# Self-balancing bicycle robot

**Who needs it, and why**
- Schools and university labs that teach feedback control, ordering class sets from a catalogue.
- Students tune the balancing software on a small two-wheeled bicycle robot and see at once what each change does.

**What it must do**
- Stay upright by itself while it rides. Standing still is not required.
- Ride at 0.6 to 1.2 m/s, and reach 1.2 m/s within 1 m of a hand start.
- Recover from a lean of 5 degrees at 0.6 m/s.
- Turn round within a lane 0.8 m wide.
- Run 1.5 hours on a charge, at 8 W on average, from a 7.4 V rechargeable battery that suits the schools' chargers. The battery is to IEC 62133.
- Show its drive and steering at work, with no covers in the way.

**Size and mass**
- At most 280 mm long, 80 mm wide and 170 mm high, leads included.
- At most 650 g. No payload.

**Use**
- Dry, smooth indoor floors.
- It falls over many times a lesson, to either side, and runs into walls at 1 m/s. Neither may do lasting damage.
- One switch stops everything.
- The battery comes out without tools.
- Software is loaded by USB without taking anything apart.

**Must fit**
- An Uno-format controller board, which the lessons are written for: 68.6 x 53.3 mm, headers on 2.54 mm pitch, USB on its rear edge.
- Its 3.2 mm holes, from the rear right corner: (13.97, 2.54), (15.24, 50.8), (66.04, 7.62) and (66.04, 35.56) mm.

**Making**
- 600 a year.
- The maker builds teaching robots in a small metalworking shop. It can keep only a few small, simple moulds, and assembles by hand at a bench.

# The design

**How fast it falls, and what catches it**

I reckon with 0.55 kg and a centre of mass about 76 mm up. A lean then grows with a time constant of √(0.076/9.81) = 0.088 s, so whatever catches it must act within a few hundredths of a second.

A flywheel could do it, even at standstill. But a 100 g ring and a second motor of about 75 g exceed the 100 g left below the mass limit, and standing still isn't asked for. I balance by steering toward the fall.

At 5 degrees and 0.6 m/s the robot needs 9.81 × tan 5° = 0.86 m/s² sideways, a curve of 0.36/0.86 = 0.42 m radius. With a 166 mm wheelbase and a steering axis leaning back 16.5 degrees, that takes about 22 degrees of steering. I allow 35 each way. The curve is then 0.25 m, which balances a lean of about 8 degrees.

The axis passes through the front axle and meets the floor 35 × tan 16.5° = 10 mm ahead of the tyre contact, so the wheel trails.

**Getting the motor inside 80 mm**

The wheels are 70 mm across. Reaching 1.2 m/s in 1 m takes 0.72 m/s², or 0.40 N. With some 0.16 N of rolling drag that is 0.02 N·m at the wheel. A 20:1 gear motor rated at 0.04 N·m and 500 rpm free covers it. Free speed is 1.8 m/s, and about 1.3 m/s remains at rated torque.

Set directly on the rear axle, outside the frame, this motor would end 59 mm from the centre plane. With 34.5 mm of steering linkage on the other side, that makes 93.5 mm. So I put the gearbox between two side plates 20 mm apart, 68 mm ahead of the axle, and let the can pass through an arch in the right plate. Its tail now ends 37 mm out.

A GT2 belt on two 16-tooth pulleys runs outside the left plate. Its length is 2 × 68 + 32 = 168 mm, a whole 84 teeth. Slots give the motor 1 mm each way for tension. The arch's 14 mm radius still clears the can's 12.2 mm by 0.8 mm at the end of that travel.

**A frame that sets its own alignment**

The side plates, deck, servo plate and both linkage bars are laser-cut from one stock, 2 mm aluminium 5052. At 600 a year this needs no tooling and leaves the mechanism in view. Five brass standoffs and two deck bars space the side plates.

Laser-cut holes are too loose for bearings. The rear bearing seat, one dowel hole and the head slots are therefore finished on the mill in one set-up. The rear dowel and the head block's four tenons then set the plates to each other.

**Steering faster than the servo**

A servo directly on the stem would need 22/460 = 0.048 s for those 22 degrees. I stand it upright behind the head, with 29 mm arms driving 20 mm arms through two tie rods. Steering is about 1.45 times as fast, some 0.033 s.

The price is torque: 0.1 N·m rated becomes 0.069 at the stem. If the whole weight of 5.4 N acted sideways on the front tyre at the trail of 9.9 mm, square to the axis, it would ask 0.054.

Two rigid rods between unequal arms would bind toward the locks. Putting the stem's ball joints 1.65 mm ahead of its axis lets both fit throughout. The rod ends tilt up to 15 degrees of their 20.

**Fork and head**

The fork is one piece of 6061, milled from plate, with a bearing in each eye. Its arch clears the tyre by 10 mm. The 5 mm stem is hardened shafting, pinned into the fork's neck.

Both head bearings sit in one block with a single reamed bore, so they are in line. They are only 10.6 mm apart, and this is the weak point in a crash. If 0.55 kg at 1 m/s stops within 3 mm, the mean force is 0.275 J/0.003 m = 92 N. The lower bearing then sees 92 × cos 16.5° × 82.3/10.6, nearly 700 N. Bearings of this size have a static rating under 200 N. That is the price of a compact head. A springy bumper on the side plates must therefore stop the robot before the front tyre reaches the wall; 31 mm of length is free for it.

**Wheels worth a mould**

Discs, hubs and tyres are used twice per robot, 1,200 of each a year, so these three get moulds. Discs and hubs are ABS. The hub's D bore is moulded small and broached to fit the axle's flat. The natural-rubber tyre is stretched on, and twelve ribs in rim notches carry the drive.

**Falling over**

Two tongues of the left plate are bent outward as skids. They meet the floor at about 35 degrees of lean, where the pulleys would at 46. The right side has nothing of the kind, and there the motor's encoder lands first.

The robot then rolls on, and the steering linkage, 34.5 mm out, would land next. The servo plate therefore has a guard on each side that stands 38 mm out and takes this landing edge on.

**Battery, boards and leads**

A 7.4 V, 1.9 Ah lithium pack measures 93 x 35 x 13 mm, and the rear wheel and motor leave no room for it between the plates. It lies on the deck under the controller, 3.5 mm to the left to offset part of the motor's weight. It slides in from behind against two nylon posts, and a small hook-and-loop patch holds its tail. A PET film keeps the board's lead ends off it, with 1.5 mm left for swelling.

My own plug-on board carries the slide switch, a 3 A fuse, a 5 V regulator for the servo, a step-up converter for the controller, the motor bridge, and sockets for the inertial and radio modules. Both bridge channels work in parallel, 2.4 A lasting against a 2.3 A stall. A 0.75 A resettable fuse guards the motor. No cable crosses the steering joint.

The radio shares the serial lines that USB loads through, and would hold the controller's input against it. A second, small slide switch cuts that line for loading. The battery leads pass 2.7 mm to the right of the USB socket.

**Assembly and service**

The left plate comes first, then bars, standoffs, head block and motor, then the right plate. The rear wheel is held in place while its axle is pushed through, and pulleys and belt follow. The fork goes up through the head with its wheel already fitted. Deck, controller, servo, linkage, plug-on board and battery finish it.

To change the battery, pull its plug, lift its tail and draw it back.

**Check against the brief**

- Size: met. It is about 249 x 76 x 152 mm over leads and guards, inside 280 x 80 x 170. The bumper and right skid must fit in what is left.
- Mass: about 550 g by my sum of the pieces, inside 650, to be weighed with bumper and right skid on.
- Speed and start: met by calculation, to be tested.
- Staying upright, and recovery from 5 degrees: to be tested. The steering has margin, but software delay will use some.
- Turning: met on geometry. At full lock it sweeps a circle of about 0.65 m, or 0.70 m with a bumper that uses all its 31 mm, in a lane of 0.8 m. Holding that balanced is to be tested. The steering has no hard stops, so software and the servo's range limit it.
- Running time: 1.5 h at 8 W takes 12 Wh of the pack's 14. To be tested, as is the 8 W. Late in the discharge the pack gives less than the controller's specified 7 V, so the step-up converter keeps its supply at 7.5 V or more.
- Battery standard: to be confirmed by the pack's certificate.
- Schools' chargers: open. The pack has two cells in series, a T plug and a three-way balance plug. The buyer must still tell me which chargers the schools use.
- Falls to the left: missed. The skids may take a set. They must be stiffened, and a section that springs back from the fall has to be worked out. The centre of mass also ends up about 5 mm beyond them, so the robot rolls on over them onto the servo plate's guard. That landing is to be tested.
- Falls to the right: missed. The encoder is unprotected. The right plate needs an equally stiff skid that reaches out past it, to be worked out with the left ones; 4 mm of width is free for it.
- Wall at 1 m/s: missed, because of the head bearings. The bumper's spring, and its shape round the steered front wheel, have to be worked out.
- Open view: met for belt, fork and linkage.
- One switch, and battery without tools: met. The slide switch cuts the battery from both drives.
- USB: met. Slide the radio's switch, plug in and load; nothing has to come off.
- Controller board: met. It stands on three of its four holes.
- Moulds: met, with three.

You won't find the bumper, the stiffer skids and the right skid in the model that follows yet. They hold up its release. The fuses, servo regulator and motor bridge aren't drawn either, and their places have to be worked out.

design.py (build123d, millimetres) builds the pieces and their assembly, and ends with product, the parts list, where each made piece names the folder of its shop programs. Its other words: bodies: what moves as one, the first standing still; joins: how the copies of a body hold; joints: a tree, each at 0 in the pose drawn; holds_by: the pair that keeps a setting, or hand, or load; flexible: thin and springy; stops: copies that meet at the end of a range; loops: pins that close a linkage; couples: gears, screws, belts and cables; rolls: how it runs on the floor; cables: drawn only; order: each copy with the way it comes from, and how far; show: about six seconds of the product at work; along: threaded on before the wire is fixed; in_place: wound, tied or threaded where it sits; yearly: how many are made in a year; spec: the ratings, loads, sizes and flows of such a product; drives: what moves each axis; balances: it walks, flies, swims or balances; unit: two parts of one bought reducer or screw. Part 1 of 3:

FILE: design.py
"""Self-balancing bicycle robot. x forward, y to the rider's left, z up; the rear tyre stands on the origin."""
import math

from build123d import *


# ---- Axes
WHEEL_R = 35
WHEELBASE = 166
RAKE = 16.5  # the steering axis leans back, and passes through the front axle
STEER_LOCK = 35  # each way, limited by the controller
STEER = -33
REAR_TURN, FRONT_TURN = 57, 10
BELT_SPAN, BELT_SLOPE = 68, -1  # rear axle to motor axis
MOTOR_AT = (BELT_SPAN * math.cos(math.radians(BELT_SLOPE)), WHEEL_R + BELT_SPAN * math.sin(math.radians(BELT_SLOPE)))
GEAR_RATIO = 20
SERVO_X = 79.5

# ---- Holes and fits
M3_CLEAR, M2_CLEAR, M16_CLEAR = 3.4, 2.4, 1.8
BORE = 5  # bearings, pulley and flange
SHAFT_D = 4.99  # 5 g6
FLAT_DEPTH = 0.5
PIN_D, PIN_L, PIN_WALL = 2, 8, 0.4  # coiled spring pin ISO 8750, through fork and stem
DOWEL_D, DOWEL_L, DOWEL_PRESS, DOWEL_SLIP, DOWEL_CLEAR = 3, 24, 2.99, 3.02, 3.2  # ISO 2338 m6 and its three holes
CLIP_D, CLIP_T, CLIP_GROOVE_D, CLIP_GROOVE_W = 7, 0.6, 3.2, 0.65  # retaining washer DIN 6799
LEAD_IN = 0.3
SHEET = 2

# ---- Flanged ball bearing MF105ZZ
BEARING_D, BEARING_W, BEARING_FLANGE_D, BEARING_FLANGE_T = 10, 4, 11.6, 0.8
BEARING_RING_D, BEARING_SHIELD_D, BEARING_RACE_R, BEARING_BALL_R = 6.8, 8.9, 3.7, 0.75
SEAT_D = 9.99  # reamed, a light press for the outer ring
SHIM_D, SHIM_T = 7, 0.5
SPACER_D, SPACER_BORE = 6.8, 5.1

# ---- Side plates, in x and z
FRAME_GAP = 20
FRAME_IN, FRAME_OUT = FRAME_GAP / 2, FRAME_GAP / 2 + SHEET
FRAME_TOP = 79
EYE_R = 10
ARM_LOW, ARM_HIGH, ARM_BLEND_X = 29, 45, 15
STRUT_LEAN = 18
REAR_STRUT_X, REAR_STRUT_W = -12, 7.5  # at the top
MID_STRUT_X, MID_STRUT_W = 51.5, 9.5
NECK_FOOT, NECK_SLOPE, NECK_W = (90, 40), 47, 17
NECK_TOP, NECK_NOSE_X, NECK_TIP_Z = 121.5, 155.5, 115.5
VALLEY_Z, SADDLE_Z = 57, 63
ARCH_R, ARCH_TOE = 14, (81, 35.5)
ARCH_SHOULDER = [(45, 50.5, 8), (43, ARM_HIGH, 3)]
MOTOR_PAD_R, WINDOW_X = 15, 55.5  # the left plate carries the motor
BELT_TAKE_UP = 2
STANDOFFS = [(43.5, 35.5), (58.5, 54), (84, 47.5), (132, 98.5), (152, 116.5)]
STANDOFF_AF = 4.7
TAB_W, TAB_H, TAB_PLAY = 4, 1.8, 0.2
HEAD_SLOT_L, HEAD_SLOT_W, HEAD_SLOT_BACK = 5.6, 2.5, 1  # milled in one set-up with the bearing seat and the rear dowel's hole
BEARER_W, BEARER_H, BEARER_THREAD, DOWEL_BACK = 12, 6, 5.5, 5.5  # bars that the deck is screwed to, each with a dowel behind its screws
BEARER_Z = FRAME_TOP - BEARER_H / 2
BEARER_XS = [x + BEARER_H / 2 * math.tan(math.radians(STRUT_LEAN)) for x in (REAR_STRUT_X, MID_STRUT_X)]
DOWEL_XS, LUG_H, LUG_END = [x - DOWEL_BACK for x in BEARER_XS], 7, 3.5
SKID_XS, SKID_W, SKID_Z, SKID_Y, SKID_BEND_R, SKID_CORNER = (0, 88), 10, 20.5, 32, 2, 3  # in a fall to the left they meet the floor, and the pulleys do not
SKID_ROOT_Z = SKID_Z + SHEET + SKID_BEND_R

# ---- Deck and servo plate
DECK_REAR, DECK_FRONT, DECK_W, DECK_CORNER = -32, 103, 54, 5
DECK_TOP = FRAME_TOP + SHEET
DECK_TIE_HOLES, DECK_TIE_D = [(x, y) for x in (18.5, 34) for y in (-20, 20)], 3
DECK_WINDOW_X, DECK_WINDOW_D = 80, 16
SUNK_D = 6.72  # ISO 10642 M3: the heads under the battery lie flush
POST_L, NYLON_AF = 18, 5.5
SERVO_POSTS = [(x, y) for x in (65.5, 97) for y in (-20, 20)]
SERVO_PLATE_REAR, SERVO_PLATE_FRONT = 47.5, 105.5
SIDE_GUARD_L, SIDE_GUARD_W, SIDE_GUARD_CORNER = 20, 76, 4  # they stand out past the linkage, and land before it
SERVO_PLATE_Z = DECK_TOP + POST_L

# ---- Micro servo, 23 x 12 case with ear holes 28 apart; z from the ears' underside
SERVO_L, SERVO_W, SERVO_AXIS_IN = 22.8, 12.2, 6.1
SERVO_MID = SERVO_L / 2 - SERVO_AXIS_IN
SERVO_EARS, SERVO_EAR_T, SERVO_HOLES = 32.3, 2, 27.8
SERVO_UP, SERVO_DOWN, SERVO_COLLAR_H, SERVO_COLLAR_D = 6.5, 16, 3.5, 11.6
SPLINE_D, SPLINE_TOP, SPLINE_TEETH = 4.8, 13, 21
SERVO_LEAD_Z, GROMMET_L, GROMMET_W, GROMMET_H = -13.2, 1.2, 4, 1.7
SERVO_PLAY, SERVO_ASIDE, LEAD_NOTCH_L, LEAD_NOTCH_W = 0.5, 4.8, 2.5, 4.8  # the servo goes in to the left of its pillars, its lead through a notch
PILLAR_L, PILLAR_D = 8, 3.2
PILLAR_XS = [SERVO_X + SERVO_MID + s * SERVO_HOLES / 2 for s in (-1, 1)]
SERVO_Z = SERVO_PLATE_Z + SHEET + PILLAR_L
HORN_TOP, HORN_T, HORN_REACH, HORN_HOLE_R = 14, 2, 9.5, 7
SERVO_BAR_Z = SERVO_Z + HORN_TOP
SERVO_ARM, SERVO_BAR_W, SERVO_BAR_CROSS, SERVO_BAR_CROSS_W = 29, 10, 21, 11

# ---- Fork and head; z along the steering axis from the front axle
FORK_W, FORK_HALF, FORK_LEG, FORK_EYE_R, FORK_BLEND = 9.5, 19, 3, 7, 6
FORK_CROWN, FORK_SHOULDER_R, FORK_ARCH, FORK_ARCH_R = 48.5, 11, 45, 10
FORK_NECK, FORK_NECK_R = 9, 3.5
HEAD_LOW, HEAD_HIGH = 72, 82  # middles of the head block's two ledges
HEAD_L, HEAD_LEDGE, HEAD_WEB = 13, 3, 5  # the block clears the corners of the standoff ahead, however that is turned
HEAD_MID, HEAD_SPAN = (HEAD_LOW + HEAD_HIGH) / 2, HEAD_HIGH - HEAD_LOW
HEAD_H = HEAD_SPAN + HEAD_LEDGE
TENON_H, TENON_PRESS = 1.9, 0.02
HEAD_UNDER = HEAD_MID - HEAD_H / 2 - BEARING_FLANGE_T
HEAD_OVER = HEAD_MID + HEAD_H / 2 + BEARING_FLANGE_T
FORK_TOP = HEAD_UNDER - SHIM_T
STEM_IN_FORK, STEM_L, STEM_PIN_Z, STEM_FLAT_L = 11, 38, 3, 10
STEM_FOOT = FORK_TOP - STEM_IN_FORK
FLANGE_D, FLANGE_T, FLANGE_H, FLANGE_HUB_D, FLANGE_PCD = 22, 2, 12, 10, 16  # stock flange coupling
FLANGE_Z, FLANGE_SCREW_Z = HEAD_OVER + SHIM_T, 5
STEER_BAR_Z = FLANGE_Z + FLANGE_H
STEER_ARM, STEER_BAR_W = 20, 8
STEER_ARM_LEAD = 1.65  # the balls lead the axis, so that both rigid rods fit from lock to lock

# ---- Rod ends M3 and tie rods
ROD_END_L, ROD_END_D, ROD_END_W, ROD_END_SHANK, ROD_END_THREAD = 21, 11, 4, 5.6, 11
BALL_D, BALL_W, BALL_COLLAR_D = 7.5, 8, 4.6
ROD_L, ROD_WAIST_D, ROD_WAIST_L = 32, 2.7, 12

# ---- Wheels; z along the axle, the hub's flange on +z
TYRE_W, TYRE_LIP_R, TYRE_SHOULDER_R, TYRE_STRETCH = 7.5, 29, 34, 0.4
TREAD_COUNT, TREAD_W, TREAD_L, TREAD_TIP, TREAD_FLOOR_R = 48, 3.2, 3.4, 0.8, 33.7
DISC_R, DISC_T, DISC_EDGE = 32.4, 3.5, 0.4
RIM_KEYS, RIM_KEY_R = 12, 1.8  # notches in the rim and ribs in the tyre carry the drive
DISC_HOLE_D, DISC_INNER_R, DISC_OUTER_R, DISC_SLOT_W, DISC_SLOT_ARC = 3.3, 12.5, 20.5, 3.8, 24
EJECTOR_R, EJECTOR_D, EJECTOR_DEPTH, EJECTOR_ANGLE = 23.5, 4.5, 0.15, 14
HUB_T, HUB_MID_R, HUB_END_R, HUB_HALF, HUB_BOSS, HUB_PLAY, DRAFT = 2.5, 7.5, 4, 8.65, 9, 0.2, 1
HUB_BORE, HUB_CORE_D, HUB_NOSE_D, HUB_NOSE_L = 5.05, 4.5, 7.5, 2.15  # a D bore for the axle's flat, moulded small and broached
FRONT_BEARING_Y = FORK_HALF - FORK_LEG - BEARING_FLANGE_T
WHEEL_SPACER_L = FRONT_BEARING_Y - HUB_HALF - 0.1
CUP_D, CUP_BORE, CUP_DEPTH, CUP_FLOOR = 9.5, 7.45, 2, 1  # the spacer's end that is pushed onto the hub's nose
CLIP_Y, FRONT_AXLE_END = FRONT_BEARING_Y + BEARING_W + 0.1, 21.5  # on the left
REAR_BEARING_Y = FRAME_OUT + BEARING_FLANGE_T
AXLE_HEAD_D, AXLE_HEAD_T, REAR_AXLE_END = 6.5, 1, 29
FRONT_FLAT_L, REAR_FLAT_L = FRONT_AXLE_END + HUB_HALF + 0.1, REAR_AXLE_END + REAR_BEARING_Y - BEARING_W  # from the left end through the hub
CENTRE_DEPTH = 1.4  # 60 degree centre hole in the rear axle

# ---- Belt drive GT2, 16 : 16
BELT_PITCH, BELT_W, BELT_BACK, BELT_LAND = 2, 6, 0.38, 0.254
BELT_TOOTH = [(0.216, 0.706), (0.481, 0.471), (0.68, 0)]
PULLEY_TEETH, PULLEY_OD, PULLEY_D, PULLEY_FACE, PULLEY_FLANGE, PULLEY_HUB_L = 16, 9.68, 13, 7, 1, 6
PULLEY_L = PULLEY_HUB_L + 2 * PULLEY_FLANGE + PULLEY_FACE
PULLEY_Y = REAR_BEARING_Y + 2 * SHIM_T
MOTOR_PULLEY_Y = PULLEY_Y + 0.4
BELT_Y = (PULLEY_Y + MOTOR_PULLEY_Y + PULLEY_FACE) / 2 + PULLEY_FLANGE

# ---- Gear motor, 25 mm gearbox on a 310 can; z from the gearbox face toward the encoder
GEARBOX_D, GEARBOX_L, MOTOR_BOSS_D, MOTOR_HOLES = 25, 19, 7, 17
MOTOR_SHAFT_D, MOTOR_SHAFT_L = 4, 18.5  # the long shaft, ordered to length
CAN_D, CAN_END, CAP_END = 24.4, 36, 39.4
ENCODER_D, ENCODER_FLAT, ENCODER_END, ENCODER_TURN = 23.5, 8, 41, 118
MAGNET_D, MAGNET_T, MAGNET_END = 13.6, 4, 47
ENCODER_PLUG_W, ENCODER_PLUG_H, ENCODER_SOCKET_R, ENCODER_PLUG_R = 10.5, 3.7, (7.4, 12.2), 14

# ---- Arduino Uno R3, from its rear right corner
PITCH, PIN, BOARD_T = 2.54, 0.64, 1.6
PINCH = 0.03  # by how much sockets grip their pins and plugs
UNO_W = 53.34
UNO_X, UNO_Y, UNO_Z = -24, -UNO_W / 2, DECK_TOP + POST_L + BOARD_T
UNO_OUTLINE = [(0, 0), (66.04, 0), (66.04, 2.54), (68.58, 5.08), (68.58, 37.85), (66.04, 40.39), (66.04, 51.82), (64.52, UNO_W), (0, UNO_W)]
UNO_HOLES = [(13.97, 2.54), (15.24, 50.8), (66.04, 7.62), (66.04, 35.56)]
UNO_ROWS = {"power": (27.94, 2.54, 8), "analog": (50.8, 2.54, 6), "high": (18.796, 50.8, 10), "low": (45.72, 50.8, 8)}  # first pin, count
UNO_POSTS = [(UNO_X + x, UNO_Y + y) for x, y in UNO_HOLES[:3]]
JACK_AXIS, JACK_H = 6.5, 11  # DC-005 barrel socket, above the board
SOCKET_H, HEADER_H, PIN_OUT, PIN_TAIL, LEAD_END = 8.5, 2.5, 6, 2.6, 2
STACK = SOCKET_H + HEADER_H

# ---- Shield, in the robot's x and y
SHIELD_Z = UNO_Z + STACK
SHIELD_TOP = SHIELD_Z + BOARD_T
SHIELD_REAR, SHIELD_FRONT, SHIELD_CORNER = -25, 45, 8
BOARD_HOLE, PIN_HOLE = 3.2, 1
T_PLUG_AT, T_PLUG_L, T_PLUG_W, T_PLUG_H, T_PIN_GAP, T_PIN_D, T_HOLE = (-19.8, -2), 13, 7.5, 8.5, 6.6, 2.4, 2.7
T_SLEEVE_H, T_BLADE = 13, 1.6
RADIO_AT, RADIO_L, RADIO_W, MODULE_T = (26.5, -14.5), 38, 15.4, 1.2
IMU_AT, IMU_L, IMU_W, IMU_HOLE_X, IMU_HOLE_Y = (30.2, 4), 20.6, 15.6, 11.3, 7.6
IMU_POST = (IMU_AT[0] + IMU_HOLE_X, IMU_AT[1] - IMU_HOLE_Y)
SERVO_PLUG_AT, SERVO_PLUG_H = (40.3, -9.3), 15
SWITCH_AT, SWITCH_L, SWITCH_W, SWITCH_H, SWITCH_TRAVEL, SWITCH_KNOB = (-17, -16.5), 13, 6, 6, 4, 4
SWITCH_PITCH, SWITCH_HOLE, SWITCH_TAG_W, SWITCH_TAG_T = 4.7, 1.6, 1.2, 0.4  # the tags of an SS-12D11 power slide switch
SWITCH_TAIL = BOARD_T + 0.5  # clipped before soldering, to clear the Uno's barrel socket below
MOTOR_SOCKET_AT, PH_PITCH, PH_W, PH_L, PH_H, PH_BACK, PH_HOLE = (36.5, 9), 2, 13.9, 7.6, 4.8, 1.35, 0.75  # JST PH
SWITCH_SKIN, SWITCH_LEG = 0.5, 2
RESET_AT, RESET_L, RESET_W, RESET_H, RESET_PITCH = (-3.2, -20), 7.8, 3.5, 3.6, 4.5
RADIO_SWITCH_AT, RADIO_SWITCH_L, RADIO_SWITCH_W, RADIO_SWITCH_H = (-6, 16), 8.6, 3.7, 3.5  # opened while software is loaded by USB
CONVERTER_AT = (0, 6)
CAPACITOR_AT, CAPACITOR_D, CAPACITOR_L, CAPACITOR_PITCH, CAPACITOR_LEAD, CAPACITOR_HOLE = (17.7, 3.5), 6.3, 11, 2.5, 2, 0.8

# ---- Battery, set to the left against the motor's weight
BATTERY_REAR, BATTERY_L, BATTERY_Y, BATTERY_W, BATTERY_H = -33, 93, 3.5, 35, 13  # two cells 6.5 x 35 x 86, one on the other
BATTERY_CAP_L, BATTERY_CAP_W, BATTERY_CAP_H = 7, 29, 11
BATTERY_FRONT = BATTERY_REAR + BATTERY_L
TAPE_X, TAPE_L, TAPE_W, TAPE_T, LOOP_T = -23.5, 15, 18, 1, 0.4  # low hook and loop, at the tail only, where a finger lifts it
FELT_L = 75  # the pack slides and lies on it, clear of the deck's screws
BATTERY_Z = DECK_TOP + TAPE_T
KEEPER_D, KEEPER_L, KEEPER_PLAY = 5, 12, 0.3  # round posts ahead of the pack and to its left
KEEPERS = [(BATTERY_FRONT + KEEPER_PLAY + KEEPER_D / 2, 0), (52, BATTERY_Y + BATTERY_W / 2 + KEEPER_PLAY + KEEPER_D / 2)]
GUARD_Y, GUARD_W, GUARD_T, GUARD_CORNER = 2.5, 37, 0.5, 3  # a film between the pack and the lead ends and wires above it
GUARD_Z = UNO_Z - BOARD_T - LEAD_END - GUARD_T
FOAM_AT, FOAM_L, FOAM_W = [(14, -9.7), (14, 11.5)], 50, 5  # tape that holds the guard under the Uno
BALANCE_PLUG_X = 5.5

UP = (Align.CENTER, Align.CENTER, Align.MIN)
DOWN = (Align.CENTER, Align.CENTER, Align.MAX)


# ---- Helpers
def polar(r, degrees):
    return r * math.cos(math.radians(degrees)), r * math.sin(math.radians(degrees))


def round_corners(sketch, corners):
    """Rounds the vertex nearest to each (x, y, radius)."""
    for x, y, r in corners:
        if r:
            fillet(sketch.vertices().sort_by_distance((x, y, 0))[0], r)


def rounded_polygon(corners):
    with BuildSketch() as shape:
        Polygon(*[c[:2] for c in corners], align=None)
        round_corners(shape, corners)
    return shape.sketch


def turned(profile):
    """A solid of revolution about z from (r, z) or (r, z, corner radius)."""
    with BuildPart() as part:
        with BuildSketch(Plane.XZ):
            add(rounded_polygon([(*p, 0)[:3] for p in profile]))
        revolve(axis=Axis.Z)
    return part.part


def row(count, pitch=PITCH):
    return [(k - (count - 1) / 2) * pitch for k in range(count)]


def uno_pins(*names):
    return [(x + k * PITCH, y) for x, y, count in (UNO_ROWS[n] for n in names) for k in range(count)]


def behind_steering_axis(height, back):
    (ux, uz), (bx, bz) = polar(height, 90 + RAKE), polar(back, 180 + RAKE)
    return WHEELBASE + ux + bx, WHEEL_R + uz + bz


def neck_x(z, above=0):
    """x of the neck's lower edge at height z, or of a line that far above it."""
    slope = math.radians(NECK_SLOPE)
    return NECK_FOOT[0] + (z - NECK_FOOT[1]) / math.tan(slope) - above / math.sin(slope)


def strut_x(top_x, z):
    return top_x + (FRAME_TOP - z) * math.tan(math.radians(STRUT_LEAN))


def strut_lug(top_x, dowel_x):
    """The corners of the lug behind a strut, from the top down."""
    low = FRAME_TOP - LUG_H
    return [(dowel_x - LUG_END, FRAME_TOP, 1), (dowel_x - LUG_END, low, 3), (strut_x(top_x, low), low, 1.5)]


def lead_in(edges, d, axis=Axis.Z):
    """Chamfers the mouths, among edges, of the bores of diameter d that lie along axis."""
    chamfer([e for e in edges.filter_by(GeomType.CIRCLE) if abs(2 * e.radius - d) < 0.001 and abs(e.normal().dot(axis.direction)) > 0.9], LEAD_IN)


# ---- Frame
HEAD_SLOTS = [behind_steering_axis(height, HEAD_SLOT_BACK) for height in (HEAD_LOW, HEAD_HIGH)]


def side_outline(belly, window):
    """What both side plates share: eye, arm, two struts and the neck, with their holes."""
    rear = [REAR_STRUT_X + s * REAR_STRUT_W / 2 for s in (-1, 1)]
    mid = [MID_STRUT_X + s * MID_STRUT_W / 2 for s in (-1, 1)]
    eye_x, eye_z = polar(EYE_R, -74)
    with BuildSketch() as plate:
        add(rounded_polygon([
            (eye_x, WHEEL_R + eye_z, 0), (ARM_BLEND_X, ARM_LOW, 10), *belly,
            (neck_x(NECK_TIP_Z), NECK_TIP_Z, 2.5), (NECK_NOSE_X, NECK_TOP, 3), (neck_x(NECK_TOP, NECK_W), NECK_TOP, 3),
            (neck_x(VALLEY_Z, NECK_W), VALLEY_Z, 6), (strut_x(mid[1], SADDLE_Z), SADDLE_Z, 3), (mid[1], FRAME_TOP, 0), *strut_lug(mid[0], DOWEL_XS[1]),
            *window, (strut_x(rear[1], ARM_HIGH), ARM_HIGH, 1.5), (rear[1], FRAME_TOP, 0), *strut_lug(rear[0], DOWEL_XS[0]), (strut_x(rear[0], WHEEL_R), WHEEL_R, 0)]))
        with Locations((0, WHEEL_R)):
            Circle(EYE_R)
        round_corners(plate, [(strut_x(rear[0], ARM_HIGH), ARM_HIGH, 2)])
        with Locations((REAR_STRUT_X, FRAME_TOP), (MID_STRUT_X, FRAME_TOP)):
            Rectangle(TAB_W, 2 * TAB_H)  # tabs for the deck
        with Locations((0, WHEEL_R)):
            Circle(SEAT_D / 2, mode=Mode.SUBTRACT)
        with Locations(*STANDOFFS, *[(x, BEARER_Z) for x in BEARER_XS]):
            Circle(M3_CLEAR / 2, mode=Mode.SUBTRACT)
        for x, d in zip(DOWEL_XS, (DOWEL_SLIP, DOWEL_CLEAR)):  # the rear dowel and the head block set the plates to each other
            with Locations((x, BEARER_Z)):
                Circle(d / 2, mode=Mode.SUBTRACT)
        with Locations(*HEAD_SLOTS):
            SlotOverall(HEAD_SLOT_L, HEAD_SLOT_W, rotation=RAKE, mode=Mode.SUBTRACT)
    return plate.sketch


def make_right_plate():
    elbow = (strut_x(MID_STRUT_X - MID_STRUT_W / 2, VALLEY_Z), VALLEY_Z, 2)
    with BuildPart() as plate:
        with BuildSketch() as flat:
            add(side_outline([(MOTOR_AT[0], ARM_LOW, 0), (*ARCH_TOE, 0), (*NECK_FOOT, 10)], [elbow, *ARCH_SHOULDER]))
            with Locations(MOTOR_AT):
                Circle(ARCH_R, mode=Mode.SUBTRACT)
            round_corners(flat, [(MOTOR_AT[0] - ARCH_R, ARM_LOW, 2.5), (*ARCH_TOE, 2)])
        extrude(amount=SHEET)
        lead_in(plate.edges().group_by(Axis.Z)[-1], SEAT_D)
    return plate.part


def make_left_plate():
    elbow = (strut_x(MID_STRUT_X - MID_STRUT_W / 2, VALLEY_Z - 3), VALLEY_Z - 3, 5)
    rear, front = [[x + s * SKID_W / 2 for s in (-1, 1)] for x in SKID_XS]
    front_skid = [(front[0], ARM_LOW, 0), (front[0], SKID_ROOT_Z, 0), (front[1], SKID_ROOT_Z, 0), (front[1], NECK_FOOT[1] + (front[1] - NECK_FOOT[0]) * math.tan(math.radians(NECK_SLOPE)), 10)]
    tip = FRAME_OUT - SKID_Y
    with BuildPart() as plate:
        with BuildSketch() as flat:
            add(side_outline([(MOTOR_AT[0], ARM_LOW, 0), *front_skid], [elbow, (WINDOW_X, ARM_HIGH, 2.5)]))
            with Locations(MOTOR_AT):
                Circle(MOTOR_PAD_R)
            with Locations((SKID_XS[0], SKID_ROOT_Z)):
                Rectangle(SKID_W, ARM_LOW - SKID_ROOT_Z, align=(Align.CENTER, Align.MIN))
            with Locations((front[0] - SHEET / 2, ARM_LOW - 2)):  # bend relief
                SlotCenterToCenter(5, SHEET, rotation=90, mode=Mode.SUBTRACT)
            round_corners(flat, [(MOTOR_AT[0] - MOTOR_PAD_R, ARM_LOW, 3), *[(x, SKID_ROOT_Z + 2, 1) for x in rear]])
            with Locations(MOTOR_AT):  # the motor slides in these slots to tension the belt
                SlotCenterToCenter(BELT_TAKE_UP, MOTOR_BOSS_D + 0.4, mode=Mode.SUBTRACT)
                with GridLocations(0, MOTOR_HOLES, 1, 2):
                    SlotCenterToCenter(BELT_TAKE_UP, M3_CLEAR, mode=Mode.SUBTRACT)
        extrude(amount=SHEET)
        lead_in(plate.edges().group_by(Axis.Z)[0], SEAT_D)
        with BuildSketch(*[Plane.YZ.offset(x) for x in SKID_XS]):
            add(rounded_polygon([(SKID_ROOT_Z + 0.2, 0, 0), (SKID_ROOT_Z + 0.2, SHEET, 0), (SKID_Z, SHEET, SKID_BEND_R + SHEET), (SKID_Z, tip, 0), (SKID_Z + SHEET, tip, 0), (SKID_Z + SHEET, 0, SKID_BEND_R)]))
        extrude(amount=SKID_W / 2, both=True)
        fillet(plate.edges().filter_by(Axis.Y).group_by(Axis.Z)[0], SKID_CORNER)
    return plate.part


def make_head_block():
    """Both head bearings sit in one bore; four tenons are pressed into the side plates."""
    gap = HEAD_SPAN - HEAD_LEDGE
    with BuildPart() as block:
        Box(HEAD_L, FRAME_GAP, HEAD_H)
        with BuildSketch(Plane.XZ):
            with Locations((-HEAD_SLOT_BACK, 0)):
                with GridLocations(0, HEAD_SPAN, 1, 2):
                    SlotOverall(HEAD_SLOT_L + TENON_PRESS, HEAD_SLOT_W + TENON_PRESS)
        extrude(amount=FRAME_IN + TENON_H, both=True)
        ends = block.edges().group_by(Axis.Y)
        chamfer(ends[0] + ends[-1], LEAD_IN)
        Hole(SEAT_D / 2)
        lead_in(block.edges(), SEAT_D)
        with BuildSketch(Plane.XZ):
            with Locations((-HEAD_L / 2, 0)):
                SlotOverall(2 * (HEAD_L - HEAD_WEB), gap)
        extrude(amount=FRAME_IN, both=True, mode=Mode.SUBTRACT)
    return block.part


def make_deck():
    with BuildPart() as deck:
        with BuildSketch():
            with Locations(((DECK_REAR + DECK_FRONT) / 2, 0)):
                RectangleRounded(DECK_FRONT - DECK_REAR, DECK_W, DECK_CORNER)
            with Locations(*UNO_POSTS, *SERVO_POSTS, *KEEPERS):
                Circle(BOARD_HOLE / 2, mode=Mode.SUBTRACT)
            with Locations(*DECK_TIE_HOLES):
                Circle(DECK_TIE_D / 2, mode=Mode.SUBTRACT)
            with Locations((DECK_WINDOW_X, 0)):
                Circle(DECK_WINDOW_D / 2, mode=Mode.SUBTRACT)
            with Locations((REAR_STRUT_X, 0), (MID_STRUT_X, 0)):
                with GridLocations(0, FRAME_GAP + SHEET, 1, 2):
                    Rectangle(TAB_W + 2 * TAB_PLAY, SHEET + 2 * TAB_PLAY, mode=Mode.SUBTRACT)
        extrude(amount=SHEET)
        with Locations(*[(x, 0, SHEET) for x in BEARER_XS]):
            CounterSinkHole(M3_CLEAR / 2, SUNK_D / 2, counter_sink_angle=90)
    return deck.part


def make_deck_bearer():
    """Its origin lies where the three screws' axes meet."""
    with BuildPart() as bearer:
        with Locations((-DOWEL_BACK / 2, 0)):
            Box(BEARER_W, FRAME_GAP, BEARER_H)
        Hole(3 / 2)
        with Locations(*[Plane.XZ.rotated((0, 0, turn)).offset(FRAME_IN) for turn in (0, 180)]):
            Hole(3 / 2, BEARER_THREAD)
        with Locations(Plane.XZ.offset(FRAME_IN) * Pos(-DOWEL_BACK, 0)):
            CounterSinkHole(DOWEL_PRESS / 2, DOWEL_PRESS / 2 + LEAD_IN, counter_sink_angle=90)
    return bearer.part


def make_servo_plate():
    with BuildPart() as plate:
        with BuildSketch() as flat:
            with Locations(((SERVO_PLATE_REAR + SERVO_PLATE_FRONT) / 2, 0)):
                RectangleRounded(SERVO_PLATE_FRONT - SERVO_PLATE_REAR, DECK_W, DECK_CORNER)
            with Locations((SERVO_X, 0)):
                RectangleRounded(SIDE_GUARD_L, SIDE_GUARD_W, SIDE_GUARD_CORNER)
            round_corners(flat, [(SERVO_X + s * SIDE_GUARD_L / 2, t * DECK_W / 2, 2) for s in (-1, 1) for t in (-1, 1)])
            with Locations(*SERVO_POSTS):
                Circle(M3_CLEAR / 2, mode=Mode.SUBTRACT)
            with Locations((SERVO_X + SERVO_MID, SERVO_ASIDE / 2)):
                Rectangle(SERVO_L + SERVO_PLAY, SERVO_W + SERVO_PLAY + SERVO_ASIDE, mode=Mode.SUBTRACT)
            with Locations((SERVO_X - SERVO_AXIS_IN - SERVO_PLAY / 2, SERVO_ASIDE)):
                RectangleRounded(2 * LEAD_NOTCH_L, LEAD_NOTCH_W, 1, mode=Mode.SUBTRACT)
            with Locations(*[(x, 0) for x in PILLAR_XS]):
                Circle(2.2 / 2, mode=Mode.SUBTRACT)
        extrude(amount=SHEET)
    return plate.part


# ---- Steering
def make_fork():
    inner, low = FORK_HALF - FORK_LEG, -FORK_EYE_R - 1
    half = [(inner, FORK_ARCH, FORK_ARCH_R), (inner, low, 0), (FORK_HALF, low, 0), (FORK_HALF, FORK_CROWN, FORK_SHOULDER_R - 0.01), (FORK_NECK / 2, FORK_CROWN, FORK_NECK_R), (FORK_NECK / 2, FORK_TOP, 0)]
    with BuildPart() as fork:
        with BuildSketch(Plane.YZ):
            add(rounded_polygon(half + [(-y, z, r) for y, z, r in half[::-1]]))
        extrude(amount=FORK_EYE_R + 1, both=True)
        with BuildSketch(Plane.XZ) as side:
            Circle(FORK_EYE_R)
            Rectangle(FORK_W, FORK_TOP, align=(Align.CENTER, Align.MIN))
            round_corners(side, [(s * FORK_W / 2, FORK_EYE_R, FORK_BLEND) for s in (-1, 1)])
            Circle(SEAT_D / 2, mode=Mode.SUBTRACT)
        extrude(amount=FORK_HALF + 1, both=True, mode=Mode.INTERSECT)
        lead_in(fork.edges().filter_by_position(Axis.Y, -inner - 0.1, inner + 0.1), SEAT_D, Axis.Y)
        with Locations((0, 0, FORK_TOP)):  # the stem stands on this bore's floor
            CounterSinkHole(BORE / 2, BORE / 2 + LEAD_IN, STEM_IN_FORK, counter_sink_angle=90)
        with Locations(Plane.YZ.offset(FORK_W / 2) * Pos(0, STEM_FOOT + STEM_PIN_Z)):
            CounterSinkHole(PIN_D / 2, PIN_D / 2 + LEAD_IN, counter_sink_angle=90)
    return fork.part


def plain_shaft(length):
    r = SHAFT_D / 2
    return turned([(0, 0), (r - LEAD_IN, 0), (r, LEAD_IN), (r, length - LEAD_IN), (r - LEAD_IN, length), (0, length)])


def make_stem():
    with BuildPart() as stem:
        add(plain_shaft(STEM_L))
        with Locations((SHAFT_D / 2 - FLAT_DEPTH, 0, STEM_L)):
            Box(SHAFT_D, SHAFT_D, STEM_FLAT_L, align=(Align.MIN, Align.CENTER, Align.MAX), mode=Mode.SUBTRACT)
        with Locations(Plane.YZ * Pos(0, STEM_PIN_Z)):
            Hole(PIN_D / 2)
    return stem.part


def make_steering_bar():
    with BuildPart() as bar:
        with BuildSketch() as flat:
            Circle(FLANGE_D / 2)
            with Locations((STEER_ARM_LEAD, 0)):
                RectangleRounded(STEER_BAR_W, 2 * STEER_ARM + STEER_BAR_W, 3)
            round_corners(flat, [(STEER_ARM_LEAD + s * STEER_BAR_W / 2, t * FLANGE_D / 2, 2) for s in (-1, 1) for t in (-1, 1)])
            with PolarLocations(FLANGE_PCD / 2, 4):
                Circle(BOARD_HOLE / 2, mode=Mode.SUBTRACT)
            with Locations((STEER_ARM_LEAD, STEER_ARM), (STEER_ARM_LEAD, -STEER_ARM)):
                Circle(BOARD_HOLE / 2, mode=Mode.SUBTRACT)
        extrude(amount=SHEET)
    return bar.part


def make_servo_bar():
    with BuildPart() as bar:
        with BuildSketch() as flat:
            RectangleRounded(SERVO_BAR_W, 2 * SERVO_ARM + SERVO_BAR_W, 4)
            RectangleRounded(SERVO_BAR_CROSS, SERVO_BAR_CROSS_W, 4.5)
            round_corners(flat, [(s * SERVO_BAR_W / 2, t * SERVO_BAR_CROSS_W / 2, 0.8) for s in (-1, 1) for t in (-1, 1)])
            Circle(M2_CLEAR / 2, mode=Mode.SUBTRACT)
            with PolarLocations(HORN_HOLE_R, 4):
                Circle(M16_CLEAR / 2, mode=Mode.SUBTRACT)
            with GridLocations(0, 2 * SERVO_ARM, 1, 2):
                Circle(BOARD_HOLE / 2, mode=Mode.SUBTRACT)
        extrude(amount=SHEET)
    return bar.part


def make_tie_rod():
    step = (3 - ROD_WAIST_D) / 2
    half = [(ROD_WAIST_D / 2, ROD_WAIST_L / 2 - step), (3 / 2, ROD_WAIST_L / 2), (3 / 2, ROD_L / 2 - 0.4), (3 / 2 - 0.4, ROD_L / 2), (0, ROD_L / 2)]
    with BuildPart() as rod:
        add(turned([(r, -z) for r, z in half[::-1]] + half))
    return rod.part


def make_wheel_spacer():
    """The cup's floor lies on z = 0."""
    bore, cup, top = SPACER_BORE / 2, CUP_BORE / 2, WHEEL_SPACER_L
    with BuildPart() as spacer:
        add(turned([(cup + LEAD_IN, -CUP_DEPTH), (CUP_D / 2, -CUP_DEPTH), (CUP_D / 2, CUP_FLOOR), (SPACER_D / 2, CUP_FLOOR + (CUP_D - SPACER_D) / 2), (SPACER_D / 2, top), (bore + LEAD_IN, top), (bore, top - LEAD_IN),
                    (bore, LEAD_IN), (bore + LEAD_IN, 0), (cup, 0), (cup, LEAD_IN - CUP_DEPTH)]))
    return spacer.part


# ---- Wheels
def make_wheel_disc():
    with BuildPart() as disc:
        with BuildSketch():
            Circle(DISC_R)
            RectangleRounded(HUB_BOSS + HUB_PLAY, HUB_BOSS + HUB_PLAY, 1, mode=Mode.SUBTRACT)
            with PolarLocations(DISC_INNER_R, 8):
                Circle(DISC_HOLE_D / 2, mode=Mode.SUBTRACT)
            with PolarLocations(DISC_OUTER_R, 4, start_angle=45):
                Circle(DISC_HOLE_D / 2, mode=Mode.SUBTRACT)
            for k in range(4):
                with BuildLine(mode=Mode.PRIVATE) as arc:
                    CenterArc((0, 0), DISC_OUTER_R, 90 * k - DISC_SLOT_ARC / 2, DISC_SLOT_ARC)
                SlotArc(arc.edge(), DISC_SLOT_W, mode=Mode.SUBTRACT)
        extrude(amount=DISC_T / 2, both=True)
        chamfer([e for face in disc.faces().filter_by(Axis.Z) for e in face.edges()], DISC_EDGE)
        with PolarLocations(DISC_R, RIM_KEYS, start_angle=180 / RIM_KEYS):
            Hole(RIM_KEY_R)
        with BuildSketch(Plane.XY.offset(DISC_T / 2), Plane.XY.offset(-DISC_T / 2)):
            with Locations(*[polar(EJECTOR_R, 45 + 90 * k + s * EJECTOR_ANGLE) for k in range(4) for s in (-1, 1)]):
                Circle(EJECTOR_D / 2)
        extrude(amount=EJECTOR_DEPTH, both=True, mode=Mode.SUBTRACT)
    return disc.part


def make_tyre():
    # Drawn as moulded; on the rim it grows by nearly TYRE_STRETCH all round
    w, t, seat = TYRE_W / 2, DISC_T / 2, DISC_R - TYRE_STRETCH
    with BuildPart() as tyre:
        with BuildSketch(Plane.XZ):
            with BuildLine():
                Polyline((TYRE_SHOULDER_R, w), (TYRE_LIP_R + 1, w), (TYRE_LIP_R, w - 1), (TYRE_LIP_R, t), (seat, t), (seat, -t), (TYRE_LIP_R, -t), (TYRE_LIP_R, 1 - w), (TYRE_LIP_R + 1, -w), (TYRE_SHOULDER_R, -w))
                ThreePointArc((TYRE_SHOULDER_R, -w), (WHEEL_R, 0), (TYRE_SHOULDER_R, w))
            make_face()
        revolve(axis=Axis.Z)
        with PolarLocations(seat, RIM_KEYS, start_angle=180 / RIM_KEYS):
            Cylinder(RIM_KEY_R - TYRE_STRETCH / 2, DISC_T)
        deep, tip = WHEEL_R - TREAD_FLOOR_R, TREAD_TIP / 2
        with Locations(*[Rot(0, 0, 180 * k / TREAD_COUNT) * Rot(180 * (k % 2), 0, 0) * Location((WHEEL_R, 0, w + 0.1), (-90, 0, 0)) for k in range(2 * TREAD_COUNT)]):  # zigzag tread, open to the sides
            Wedge(2 * deep, TREAD_L, TREAD_W, deep - tip, TREAD_W / 2 - tip, deep + tip, TREAD_W / 2 + tip, align=(Align.CENTER, Align.MIN, Align.CENTER), mode=Mode.SUBTRACT)
    return tyre.part


def d_section(d):
    with BuildSketch() as section:
        Circle(d / 2)
        with Locations((0, d / 2 - FLAT_DEPTH)):
            Rectangle(d, d, align=(Align.CENTER, Align.MIN), mode=Mode.SUBTRACT)
    return section.sketch


def make_hub_moulding():
    tangent = math.degrees(math.acos((HUB_MID_R - HUB_END_R) / DISC_INNER_R))
    (mx, my), (ex, ey), shoulder = polar(HUB_MID_R, tangent), polar(HUB_END_R, tangent), HUB_HALF - HUB_NOSE_L
    with BuildPart() as hub:
        with BuildSketch(Plane.XY.offset(DISC_T / 2)):
            with BuildLine():
                ThreePointArc((-mx, my), (0, HUB_MID_R), (mx, my))
                Line((mx, my), (DISC_INNER_R + ex, ey))
                ThreePointArc((DISC_INNER_R + ex, ey), (DISC_INNER_R + HUB_END_R, 0), (DISC_INNER_R + ex, -ey))
                Line((DISC_INNER_R + ex, -ey), (mx, -my))
                ThreePointArc((mx, -my), (0, -HUB_MID_R), (-mx, -my))
                Line((-mx, -my), (-DISC_INNER_R - ex, -ey))
                ThreePointArc((-DISC_INNER_R - ex, -ey), (-DISC_INNER_R - HUB_END_R, 0), (-DISC_INNER_R - ex, ey))
                Line((-DISC_INNER_R - ex, ey), (-mx, my))
            make_face()
        extrude(amount=HUB_T)
        fillet(hub.faces().sort_by(Axis.Z)[-1].edges(), 0.6)
        with BuildSketch(Plane.XY.offset(DISC_T / 2 + HUB_T)):
            Circle(HUB_BOSS / 2)
        extrude(amount=shoulder - DISC_T / 2 - HUB_T, taper=DRAFT)
        with BuildSketch(Plane.XY.offset(DISC_T / 2).rotated((180, 0, 0))):
            RectangleRounded(HUB_BOSS, HUB_BOSS, 1)
        extrude(amount=shoulder + DISC_T / 2, taper=DRAFT)
        Cylinder(HUB_NOSE_D / 2, 2 * HUB_HALF)
        ends = hub.edges().group_by(Axis.Z)
        chamfer(ends[0] + ends[-1], LEAD_IN)
        for side in (-1, 1):  # the two core pins meet in the parting plane
            throat = HUB_CORE_D + 2 * (HUB_HALF - side * DISC_T / 2) * math.tan(math.radians(DRAFT))
            mouth = HUB_BORE + 2 * LEAD_IN
            for z, d in ((DISC_T / 2, HUB_CORE_D), (side * (HUB_HALF - (mouth - throat) / 2), throat), (side * HUB_HALF, mouth)):
                with BuildSketch(Plane.XY.offset(z)):
                    add(d_section(d))
            loft(ruled=True, mode=Mode.SUBTRACT)
        with GridLocations(2 * DISC_INNER_R, 0, 2, 1):
            Hole(DISC_HOLE_D / 2)
    return hub.part


def make_hub():
    with BuildPart() as hub:
        add(make_hub_moulding())
        extrude(d_section(HUB_BORE), amount=HUB_HALF, both=True, mode=Mode.SUBTRACT)
    return hub.part


def make_front_axle():
    """It goes in from the right until the flat's end meets the hub; a retaining washer on the left keeps it there."""
    with BuildPart() as axle:
        with Locations((0, 0, -FRONT_AXLE_END)):
            add(plain_shaft(FRONT_AXLE_END + FORK_HALF))
        with Locations((0, 0, -CLIP_Y - CLIP_GROOVE_W)):
            add(make_ring(BORE, CLIP_GROOVE_D, CLIP_GROOVE_W), mode=Mode.SUBTRACT)
        with Locations((0, SHAFT_D / 2 - FLAT_DEPTH, -FRONT_AXLE_END)):
            Box(SHAFT_D, SHAFT_D, FRONT_FLAT_L, align=(Align.CENTER, Align.MIN, Align.MIN), mode=Mode.SUBTRACT)
    return axle.part


def make_rear_axle():
    r, head, end = SHAFT_D / 2, -REAR_BEARING_Y, REAR_AXLE_END
    with BuildPart() as axle:
        add(turned([(0, head - AXLE_HEAD_T), (AXLE_HEAD_D / 2 - LEAD_IN, head - AXLE_HEAD_T), (AXLE_HEAD_D / 2, head - AXLE_HEAD_T + LEAD_IN), (AXLE_HEAD_D / 2, head), (r, head), (r, end - LEAD_IN), (r - LEAD_IN, end),
                    (CENTRE_DEPTH * math.tan(math.radians(30)), end), (0, end - CENTRE_DEPTH)]))
        with Locations((0, r - FLAT_DEPTH, end)):
            Box(SHAFT_D, SHAFT_D, REAR_FLAT_L, align=(Align.CENTER, Align.MIN, Align.MAX), mode=Mode.SUBTRACT)
    return axle.part


# ---- Battery guard
def make_battery_guard():
    with BuildPart() as guard:
        with BuildSketch():
            RectangleRounded(BATTERY_FRONT - UNO_X, GUARD_W, GUARD_CORNER)
        extrude(amount=GUARD_T)
    return guard.part


# ---- Shield
SHIELD_OUTLINE = [(SHIELD_REAR, -UNO_W / 2), (SHIELD_FRONT, -UNO_W / 2), (SHIELD_FRONT, UNO_W / 2), (SHIELD_REAR + SHIELD_CORNER, UNO_W / 2), (SHIELD_REAR, UNO_W / 2 - SHIELD_CORNER)]
SHIELD_SCREWS = [UNO_POSTS[2], IMU_POST]


def make_shield():
    pins = [(UNO_X + x, UNO_Y + y) for x, y in uno_pins(*UNO_ROWS)] + [(RADIO_AT[0], RADIO_AT[1] + y) for y in row(6)]
    pins += [(IMU_AT[0], IMU_AT[1] + y) for y in row(8)] + [(SERVO_PLUG_AT[0] + x, SERVO_PLUG_AT[1]) for x in row(3)] + [(RESET_AT[0] + x, RESET_AT[1]) for x in row(2, RESET_PITCH)] + [(RADIO_SWITCH_AT[0] + x, RADIO_SWITCH_AT[1]) for x in row(3)]
    with BuildPart() as board:
        with BuildSketch():
            Polygon(*SHIELD_OUTLINE, align=None)
            for d, places in ((BOARD_HOLE, SHIELD_SCREWS), (PIN_HOLE, pins), (T_HOLE, [(T_PLUG_AT[0], T_PLUG_AT[1] + y) for y in row(2, T_PIN_GAP)]),
                              (SWITCH_HOLE, [(SWITCH_AT[0], SWITCH_AT[1] + y) for y in row(3, SWITCH_PITCH)]), (PH_HOLE, [(MOTOR_SOCKET_AT[0], MOTOR_SOCKET_AT[1] + y) for y in row(6, PH_PITCH)]),
                              (CAPACITOR_HOLE, [(CAPACITOR_AT[0] + x, CAPACITOR_AT[1]) for x in row(2, CAPACITOR_PITCH)])):
                with Locations(*places):
                    Circle(d / 2, mode=Mode.SUBTRACT)
        extrude(amount=BOARD_T)
    return board.part


# ---- Bought: fasteners and bearings
def make_pan_screw(d, length, head=None):
    """ISO 7045, cross recess; head: the diameter and height of another pan head."""
    head_d, head_h = head or {3: (5.6, 2.4), 2: (4, 1.6), 1.6: (3.2, 1.3)}[d]
    with BuildPart() as screw:
        add(turned([(0, -length), (0.38 * d, -length), (d / 2, 0.12 * d - length), (d / 2, 0), (head_d / 2, 0), (head_d / 2, head_h, 0.6 * head_h), (0, head_h)]))
        for plane in (Plane.XZ, Plane.YZ):
            with BuildSketch(plane):
                Polygon((-0.12 * d, 0.3 * head_h), (0.12 * d, 0.3 * head_h), (0.52 * d, head_h), (-0.52 * d, head_h), align=None)
            extrude(amount=0.11 * d, both=True, mode=Mode.SUBTRACT)
    return screw.part


def make_button_screw(length):
    """ISO 7380 M3."""
    with BuildPart() as screw:
        add(turned([(0, -length), (1.15, -length), (1.5, 0.36 - length), (1.5, 0), (2.85, 0), (2.85, 0.3), (2.1, 1.3, 2), (1.2, 1.65), (0, 1.65)]))
        with BuildSketch(Plane.XY.offset(1.65)):
            RegularPolygon(1, 6, major_radius=False)
        extrude(amount=-1.1, mode=Mode.SUBTRACT)
    return screw.part


def make_sunk_screw(length):
    """ISO 10642 M3."""
    with BuildPart() as screw:
        add(turned([(0, -length), (1.2, -length), (1.5, 0.3 - length), (1.5, 1.5 - SUNK_D / 2), (SUNK_D / 2, 0), (0, 0)]))
        with BuildSketch():
            RegularPolygon(1, 6, major_radius=False)
        extrude(amount=-1.1, mode=Mode.SUBTRACT)
    return screw.part


def make_set_screw():
    """ISO 4026 M3 x 4."""
    with BuildPart() as screw:
        add(turned([(0, -4), (1.15, -4), (1.5, -3.64), (1.5, 0), (0, 0)]))
        with BuildSketch():
            RegularPolygon(0.75, 6, major_radius=False)
        extrude(amount=-1.6, mode=Mode.SUBTRACT)
    return screw.part


def hexagon(across, length):
    with BuildPart() as bar:
        add(turned([(0, 0), (across / 2, 0), (0.6 * across, 0.06 * across), (0.6 * across, length - 0.06 * across), (across / 2, length), (0, length)]))
        with BuildSketch():
            RegularPolygon(across / 2, 6, major_radius=False)
        extrude(amount=length, mode=Mode.INTERSECT)
    return bar.part


def make_lock_nut():
    """ISO 10511 M3, with its nylon ring."""
    with BuildPart() as nut:
        add(hexagon(5.5, 2.4))
        add(turned([(0, 2.4), (2.6, 2.4), (2.6, 4, 0.6), (0, 4)]))
        Hole(3 / 2)
    return nut.part

def make_standoff(across, length, stud=0):
    with BuildPart() as standoff:
        add(hexagon(across, length))
        with Locations((0, 0, length)):
            Hole(3 / 2, 7 if stud else length)
        if stud:
            Cylinder(3 / 2, stud, align=DOWN)
    return standoff.part


def make_ring(outside, bore, length):
    with BuildPart() as ring:
        Cylinder(outside / 2, length, align=UP)
        Hole(bore / 2)
    return ring.part


def make_spring_pin():
    with BuildPart() as pin:
        Cylinder(PIN_D / 2, PIN_L)
        chamfer(pin.edges().filter_by(GeomType.CIRCLE), 0.2)
        Hole(PIN_D / 2 - PIN_WALL)
    return pin.part


def make_dowel():
    with BuildPart() as dowel:
        Cylinder(DOWEL_D / 2, DOWEL_L, align=UP)
        chamfer(dowel.edges().filter_by(GeomType.CIRCLE), LEAD_IN)
    return dowel.part


def make_axle_clip():
    """DIN 6799, open toward +x."""
    with BuildPart() as clip:
        with BuildSketch():
            Circle(CLIP_D / 2)
            Circle(CLIP_GROOVE_D / 2, mode=Mode.SUBTRACT)
            Rectangle(CLIP_D, 0.85 * CLIP_GROOVE_D, align=(Align.MIN, Align.CENTER), mode=Mode.SUBTRACT)
        extrude(amount=CLIP_T)
    return clip.part


def make_stem_flange():
    under = FLANGE_H - FLANGE_T
    with BuildPart() as flange:
        add(turned([(BORE / 2 + LEAD_IN, 0), (FLANGE_HUB_D / 2 - LEAD_IN, 0), (FLANGE_HUB_D / 2, LEAD_IN), (FLANGE_HUB_D / 2, under, 0.4), (FLANGE_D / 2, under), (FLANGE_D / 2, FLANGE_H), (BORE / 2, FLANGE_H), (BORE / 2, LEAD_IN)]))
        with Locations((0, 0, FLANGE_H)):
            with PolarLocations(FLANGE_PCD / 2, 4):
                Hole(3 / 2, FLANGE_T)
        with Locations(Plane.YZ.offset(FLANGE_HUB_D / 2) * Pos(0, FLANGE_SCREW_Z)):
            Hole(3 / 2, FLANGE_HUB_D / 2)
    return flange.part


def make_bearing_outer():
    """The flange's outer face lies on z = 0."""
    inside, shield, r = BEARING_RING_D / 2 + 0.05, BEARING_SHIELD_D / 2, BEARING_D / 2
    with BuildPart() as ring:
        add(turned([(inside, 0.3), (shield, 0.3), (shield, 0), (BEARING_FLANGE_D / 2, 0), (BEARING_FLANGE_D / 2, BEARING_FLANGE_T), (r, BEARING_FLANGE_T), (r, BEARING_W - LEAD_IN),
                    (r - LEAD_IN, BEARING_W), (shield, BEARING_W), (shield, BEARING_W - 0.3), (inside, BEARING_W - 0.3)]))
        with Locations((0, 0, BEARING_W / 2)):
            Torus(BEARING_RACE_R, BEARING_BALL_R)
    return ring.part


def make_bearing_inner():
    with BuildPart() as ring:
        add(make_ring(BEARING_RING_D, BORE, BEARING_W))
        with Locations((0, 0, BEARING_W / 2)):
            Torus(BEARING_RACE_R, BEARING_BALL_R + 0.02, mode=Mode.SUBTRACT)
    return ring.part


def make_rod_end():
    """The ball's centre is the origin, its bore runs along z and the shank along x."""
    with BuildPart() as body:
        Cylinder(ROD_END_D / 2, ROD_END_W)
        fillet(body.edges().filter_by(GeomType.CIRCLE), 0.8)
        with Locations(Plane.YZ):
            r = ROD_END_SHANK / 2
            add(turned([(0, 4), (ROD_END_W / 2 - 0.2, 4), (r, 8), (r, ROD_END_L - LEAD_IN), (r - LEAD_IN, ROD_END_L), (0, ROD_END_L)]))
        with Locations(Plane.YZ.offset(ROD_END_L)):
            Hole(3 / 2, ROD_END_THREAD)
        Sphere(BALL_D / 2 + 0.03, mode=Mode.SUBTRACT)
    return body.part


def make_rod_ball():
    with BuildPart() as ball:
        Sphere(BALL_D / 2)
        Cylinder(BALL_COLLAR_D / 2, BALL_W)
        Hole(3 / 2)
    return ball.part


# ---- Bought: drive
def make_pulley(bore):
    """The teeth lie at z = 0, the hub beyond them; the set screws point along x and y."""
    with BuildPart() as pulley:
        Cylinder(PULLEY_D / 2, PULLEY_FLANGE, align=UP)
        with BuildSketch(Plane.XY.offset(PULLEY_FLANGE)):
            Circle(PULLEY_OD / 2)
            with PolarLocations(PULLEY_OD / 2, PULLEY_TEETH, start_angle=180 / PULLEY_TEETH):
                RectangleRounded(1.5, 1.25, 0.5, mode=Mode.SUBTRACT)
        extrude(amount=PULLEY_FACE)
        with Locations((0, 0, PULLEY_FLANGE + PULLEY_FACE)):
            Cylinder(PULLEY_D / 2, PULLEY_FLANGE + PULLEY_HUB_L, align=UP)
        Hole(bore / 2)
        with Locations(*[Rot(0, 0, turn) * Location((PULLEY_D / 2, 0, PULLEY_L - PULLEY_HUB_L / 2), (0, 90, 0)) for turn in (0, 90)]):
            Hole(3 / 2, PULLEY_D / 2)
    return pulley.part


def make_belt():
    r = PULLEY_TEETH * BELT_PITCH / (2 * math.pi)
    half_loop = BELT_SPAN + math.pi * r

    def point(s, h):
        """s along the loop from the top of the rear pulley, h outside the pitch line."""
        if s >= half_loop:
            x, y = point(s - half_loop, h)
            return BELT_SPAN - x, -y
        turn = max(s - BELT_SPAN, 0) / r
        return min(s, BELT_SPAN) + (r + h) * math.sin(turn), (r + h) * math.cos(turn)

    tooth = [(-u, depth) for u, depth in BELT_TOOTH[::-1]] + BELT_TOOTH
    with BuildPart() as belt:
        with BuildSketch():
            with Locations((BELT_SPAN / 2, 0)):
                SlotCenterToCenter(BELT_SPAN, 2 * (r + BELT_BACK))
            Polygon(*[point((k + 0.5) * BELT_PITCH + u, -BELT_LAND - depth) for k in range(round(2 * half_loop / BELT_PITCH)) for u, depth in tooth][::-1], align=None, mode=Mode.SUBTRACT)
        extrude(amount=BELT_W / 2, both=True)
    return belt.part


def make_motor_case():
    bush = MOTOR_SHAFT_D / 2 + 0.02
    with BuildPart() as case:
        add(turned([(bush, -2.5), (MOTOR_BOSS_D / 2, -2.5), (MOTOR_BOSS_D / 2, 0), (GEARBOX_D / 2, 0, 0.4), (GEARBOX_D / 2, GEARBOX_L, 0.2), (CAN_D / 2 - 0.4, GEARBOX_L), (CAN_D / 2, GEARBOX_L + 0.6), (CAN_D / 2, CAN_END),
                    (9, CAN_END), (9, GEARBOX_L + 2), (1.02, GEARBOX_L + 2), (1.02, GEARBOX_L - 2), (GEARBOX_D / 2 - 1, GEARBOX_L - 2), (GEARBOX_D / 2 - 1, 5), (bush, 5)]))
        with Locations(Rot(180, 0, 0)):
            with GridLocations(0, MOTOR_HOLES, 1, 2):
                Hole(3 / 2, 4.5)
    return case.part


def make_motor_cap():
    return turned([(1.02, CAN_END), (CAN_D / 2, CAN_END), (CAN_D / 2, CAP_END - 1, 0.6), (5, CAP_END - 1), (5, CAP_END), (1.02, CAP_END)])


def make_motor_shaft():
    r = MOTOR_SHAFT_D / 2
    with BuildPart() as shaft:
        add(turned([(0, -MOTOR_SHAFT_L), (r - LEAD_IN, -MOTOR_SHAFT_L), (r, LEAD_IN - MOTOR_SHAFT_L), (r, 5.1), (6, 5.1), (6, 8), (r, 8), (r, 12), (0, 12)]))
        with Locations((0, r - FLAT_DEPTH, -MOTOR_SHAFT_L)):
            Box(MOTOR_SHAFT_D, MOTOR_SHAFT_D, 14, align=(Align.CENTER, Align.MIN, Align.MIN), mode=Mode.SUBTRACT)
    return shaft.part


def make_motor_rotor():
    """Pinion, shaft, armature and commutator."""
    return turned([(0, 12.5), (2.5, 12.5), (2.5, GEARBOX_L - 2.1), (1, GEARBOX_L - 2.1), (1, GEARBOX_L + 3), (8.6, GEARBOX_L + 3, 1.5), (8.6, CAN_END - 4, 1.5), (2.2, CAN_END - 4), (2.2, CAN_END - 0.1), (1, CAN_END - 0.1), (1, MAGNET_END), (0, MAGNET_END)])


def make_encoder_magnet():
    r, face = MAGNET_D / 2, MAGNET_END - 0.2
    with BuildPart() as magnet:
        add(turned([(1, MAGNET_END - MAGNET_T), (r, MAGNET_END - MAGNET_T), (r, MAGNET_END, 0.4), (r - 1.2, MAGNET_END), (r - 1.2, face), (1, face)]))
        with Locations((*polar(r - 2.4, -15), face)):
            Hole(0.5, 0.3)  # the gate's dimple
    return magnet.part


def make_encoder_board():
    with BuildPart() as board:
        with BuildSketch(Plane.XY.offset(CAP_END)):
            Circle(ENCODER_D / 2)
            Circle(2, mode=Mode.SUBTRACT)
            with Locations((-ENCODER_FLAT, 0)):
                Rectangle(ENCODER_D, ENCODER_D, align=(Align.MAX, Align.CENTER), mode=Mode.SUBTRACT)
        extrude(amount=ENCODER_END - CAP_END)
    return board.part


def make_encoder_sensors():
    """Two Hall sensors under the magnet."""
    with BuildPart() as sensors:
        with Locations((0, 0, ENCODER_END)):
            with PolarLocations(5.5, 2, start_angle=135, angular_range=180):
                Box(3, 4, 1.5, align=UP)
    return sensors.part


def make_motor_tags():
    with BuildPart() as tags:
        with BuildSketch(Plane.XY.offset(ENCODER_END)):
            with GridLocations(0, 18.6, 1, 2):
                SlotOverall(4.6, 2.6)
        extrude(amount=0.9)
        fillet(tags.edges().group_by(Axis.Z)[-1], 0.7)
    return tags.part


def make_encoder_socket():
    """JST ZH, six ways, open toward +x."""
    back, mouth = ENCODER_SOCKET_R
    with BuildPart() as socket:
        with Locations((back, 0, ENCODER_END)):
            Box(mouth - back, ENCODER_PLUG_W, ENCODER_PLUG_H, align=(Align.MIN, Align.CENTER, Align.MIN))
        with Locations((mouth, 0, ENCODER_END + ENCODER_PLUG_H / 2)):
            Box(7, ENCODER_PLUG_W - 1.2, ENCODER_PLUG_H - 1.2, mode=Mode.SUBTRACT)
        with Locations(*[(mouth - 1.2, y, ENCODER_END + ENCODER_PLUG_H) for y in row(6, 1.5)]):
            Box(1.6, 0.6, 1.4, mode=Mode.SUBTRACT)
    return socket.part


def make_wire_plug(width, height, pitch, depth, out):
    """A six-way plug; its wires leave toward +x from x = out."""
    with BuildPart() as plug:
        Box(depth, width - 1.2 + PINCH, height - 1.2 + PINCH, align=(Align.MAX, Align.CENTER, Align.CENTER))
        Box(out, width, height - 0.6, align=(Align.MIN, Align.CENTER, Align.CENTER))
        with Locations(*[Plane.YZ.offset(out) * Pos(y, 0) for y in row(6, pitch)]):
            Hole(0.55, 1)
    return plug.part
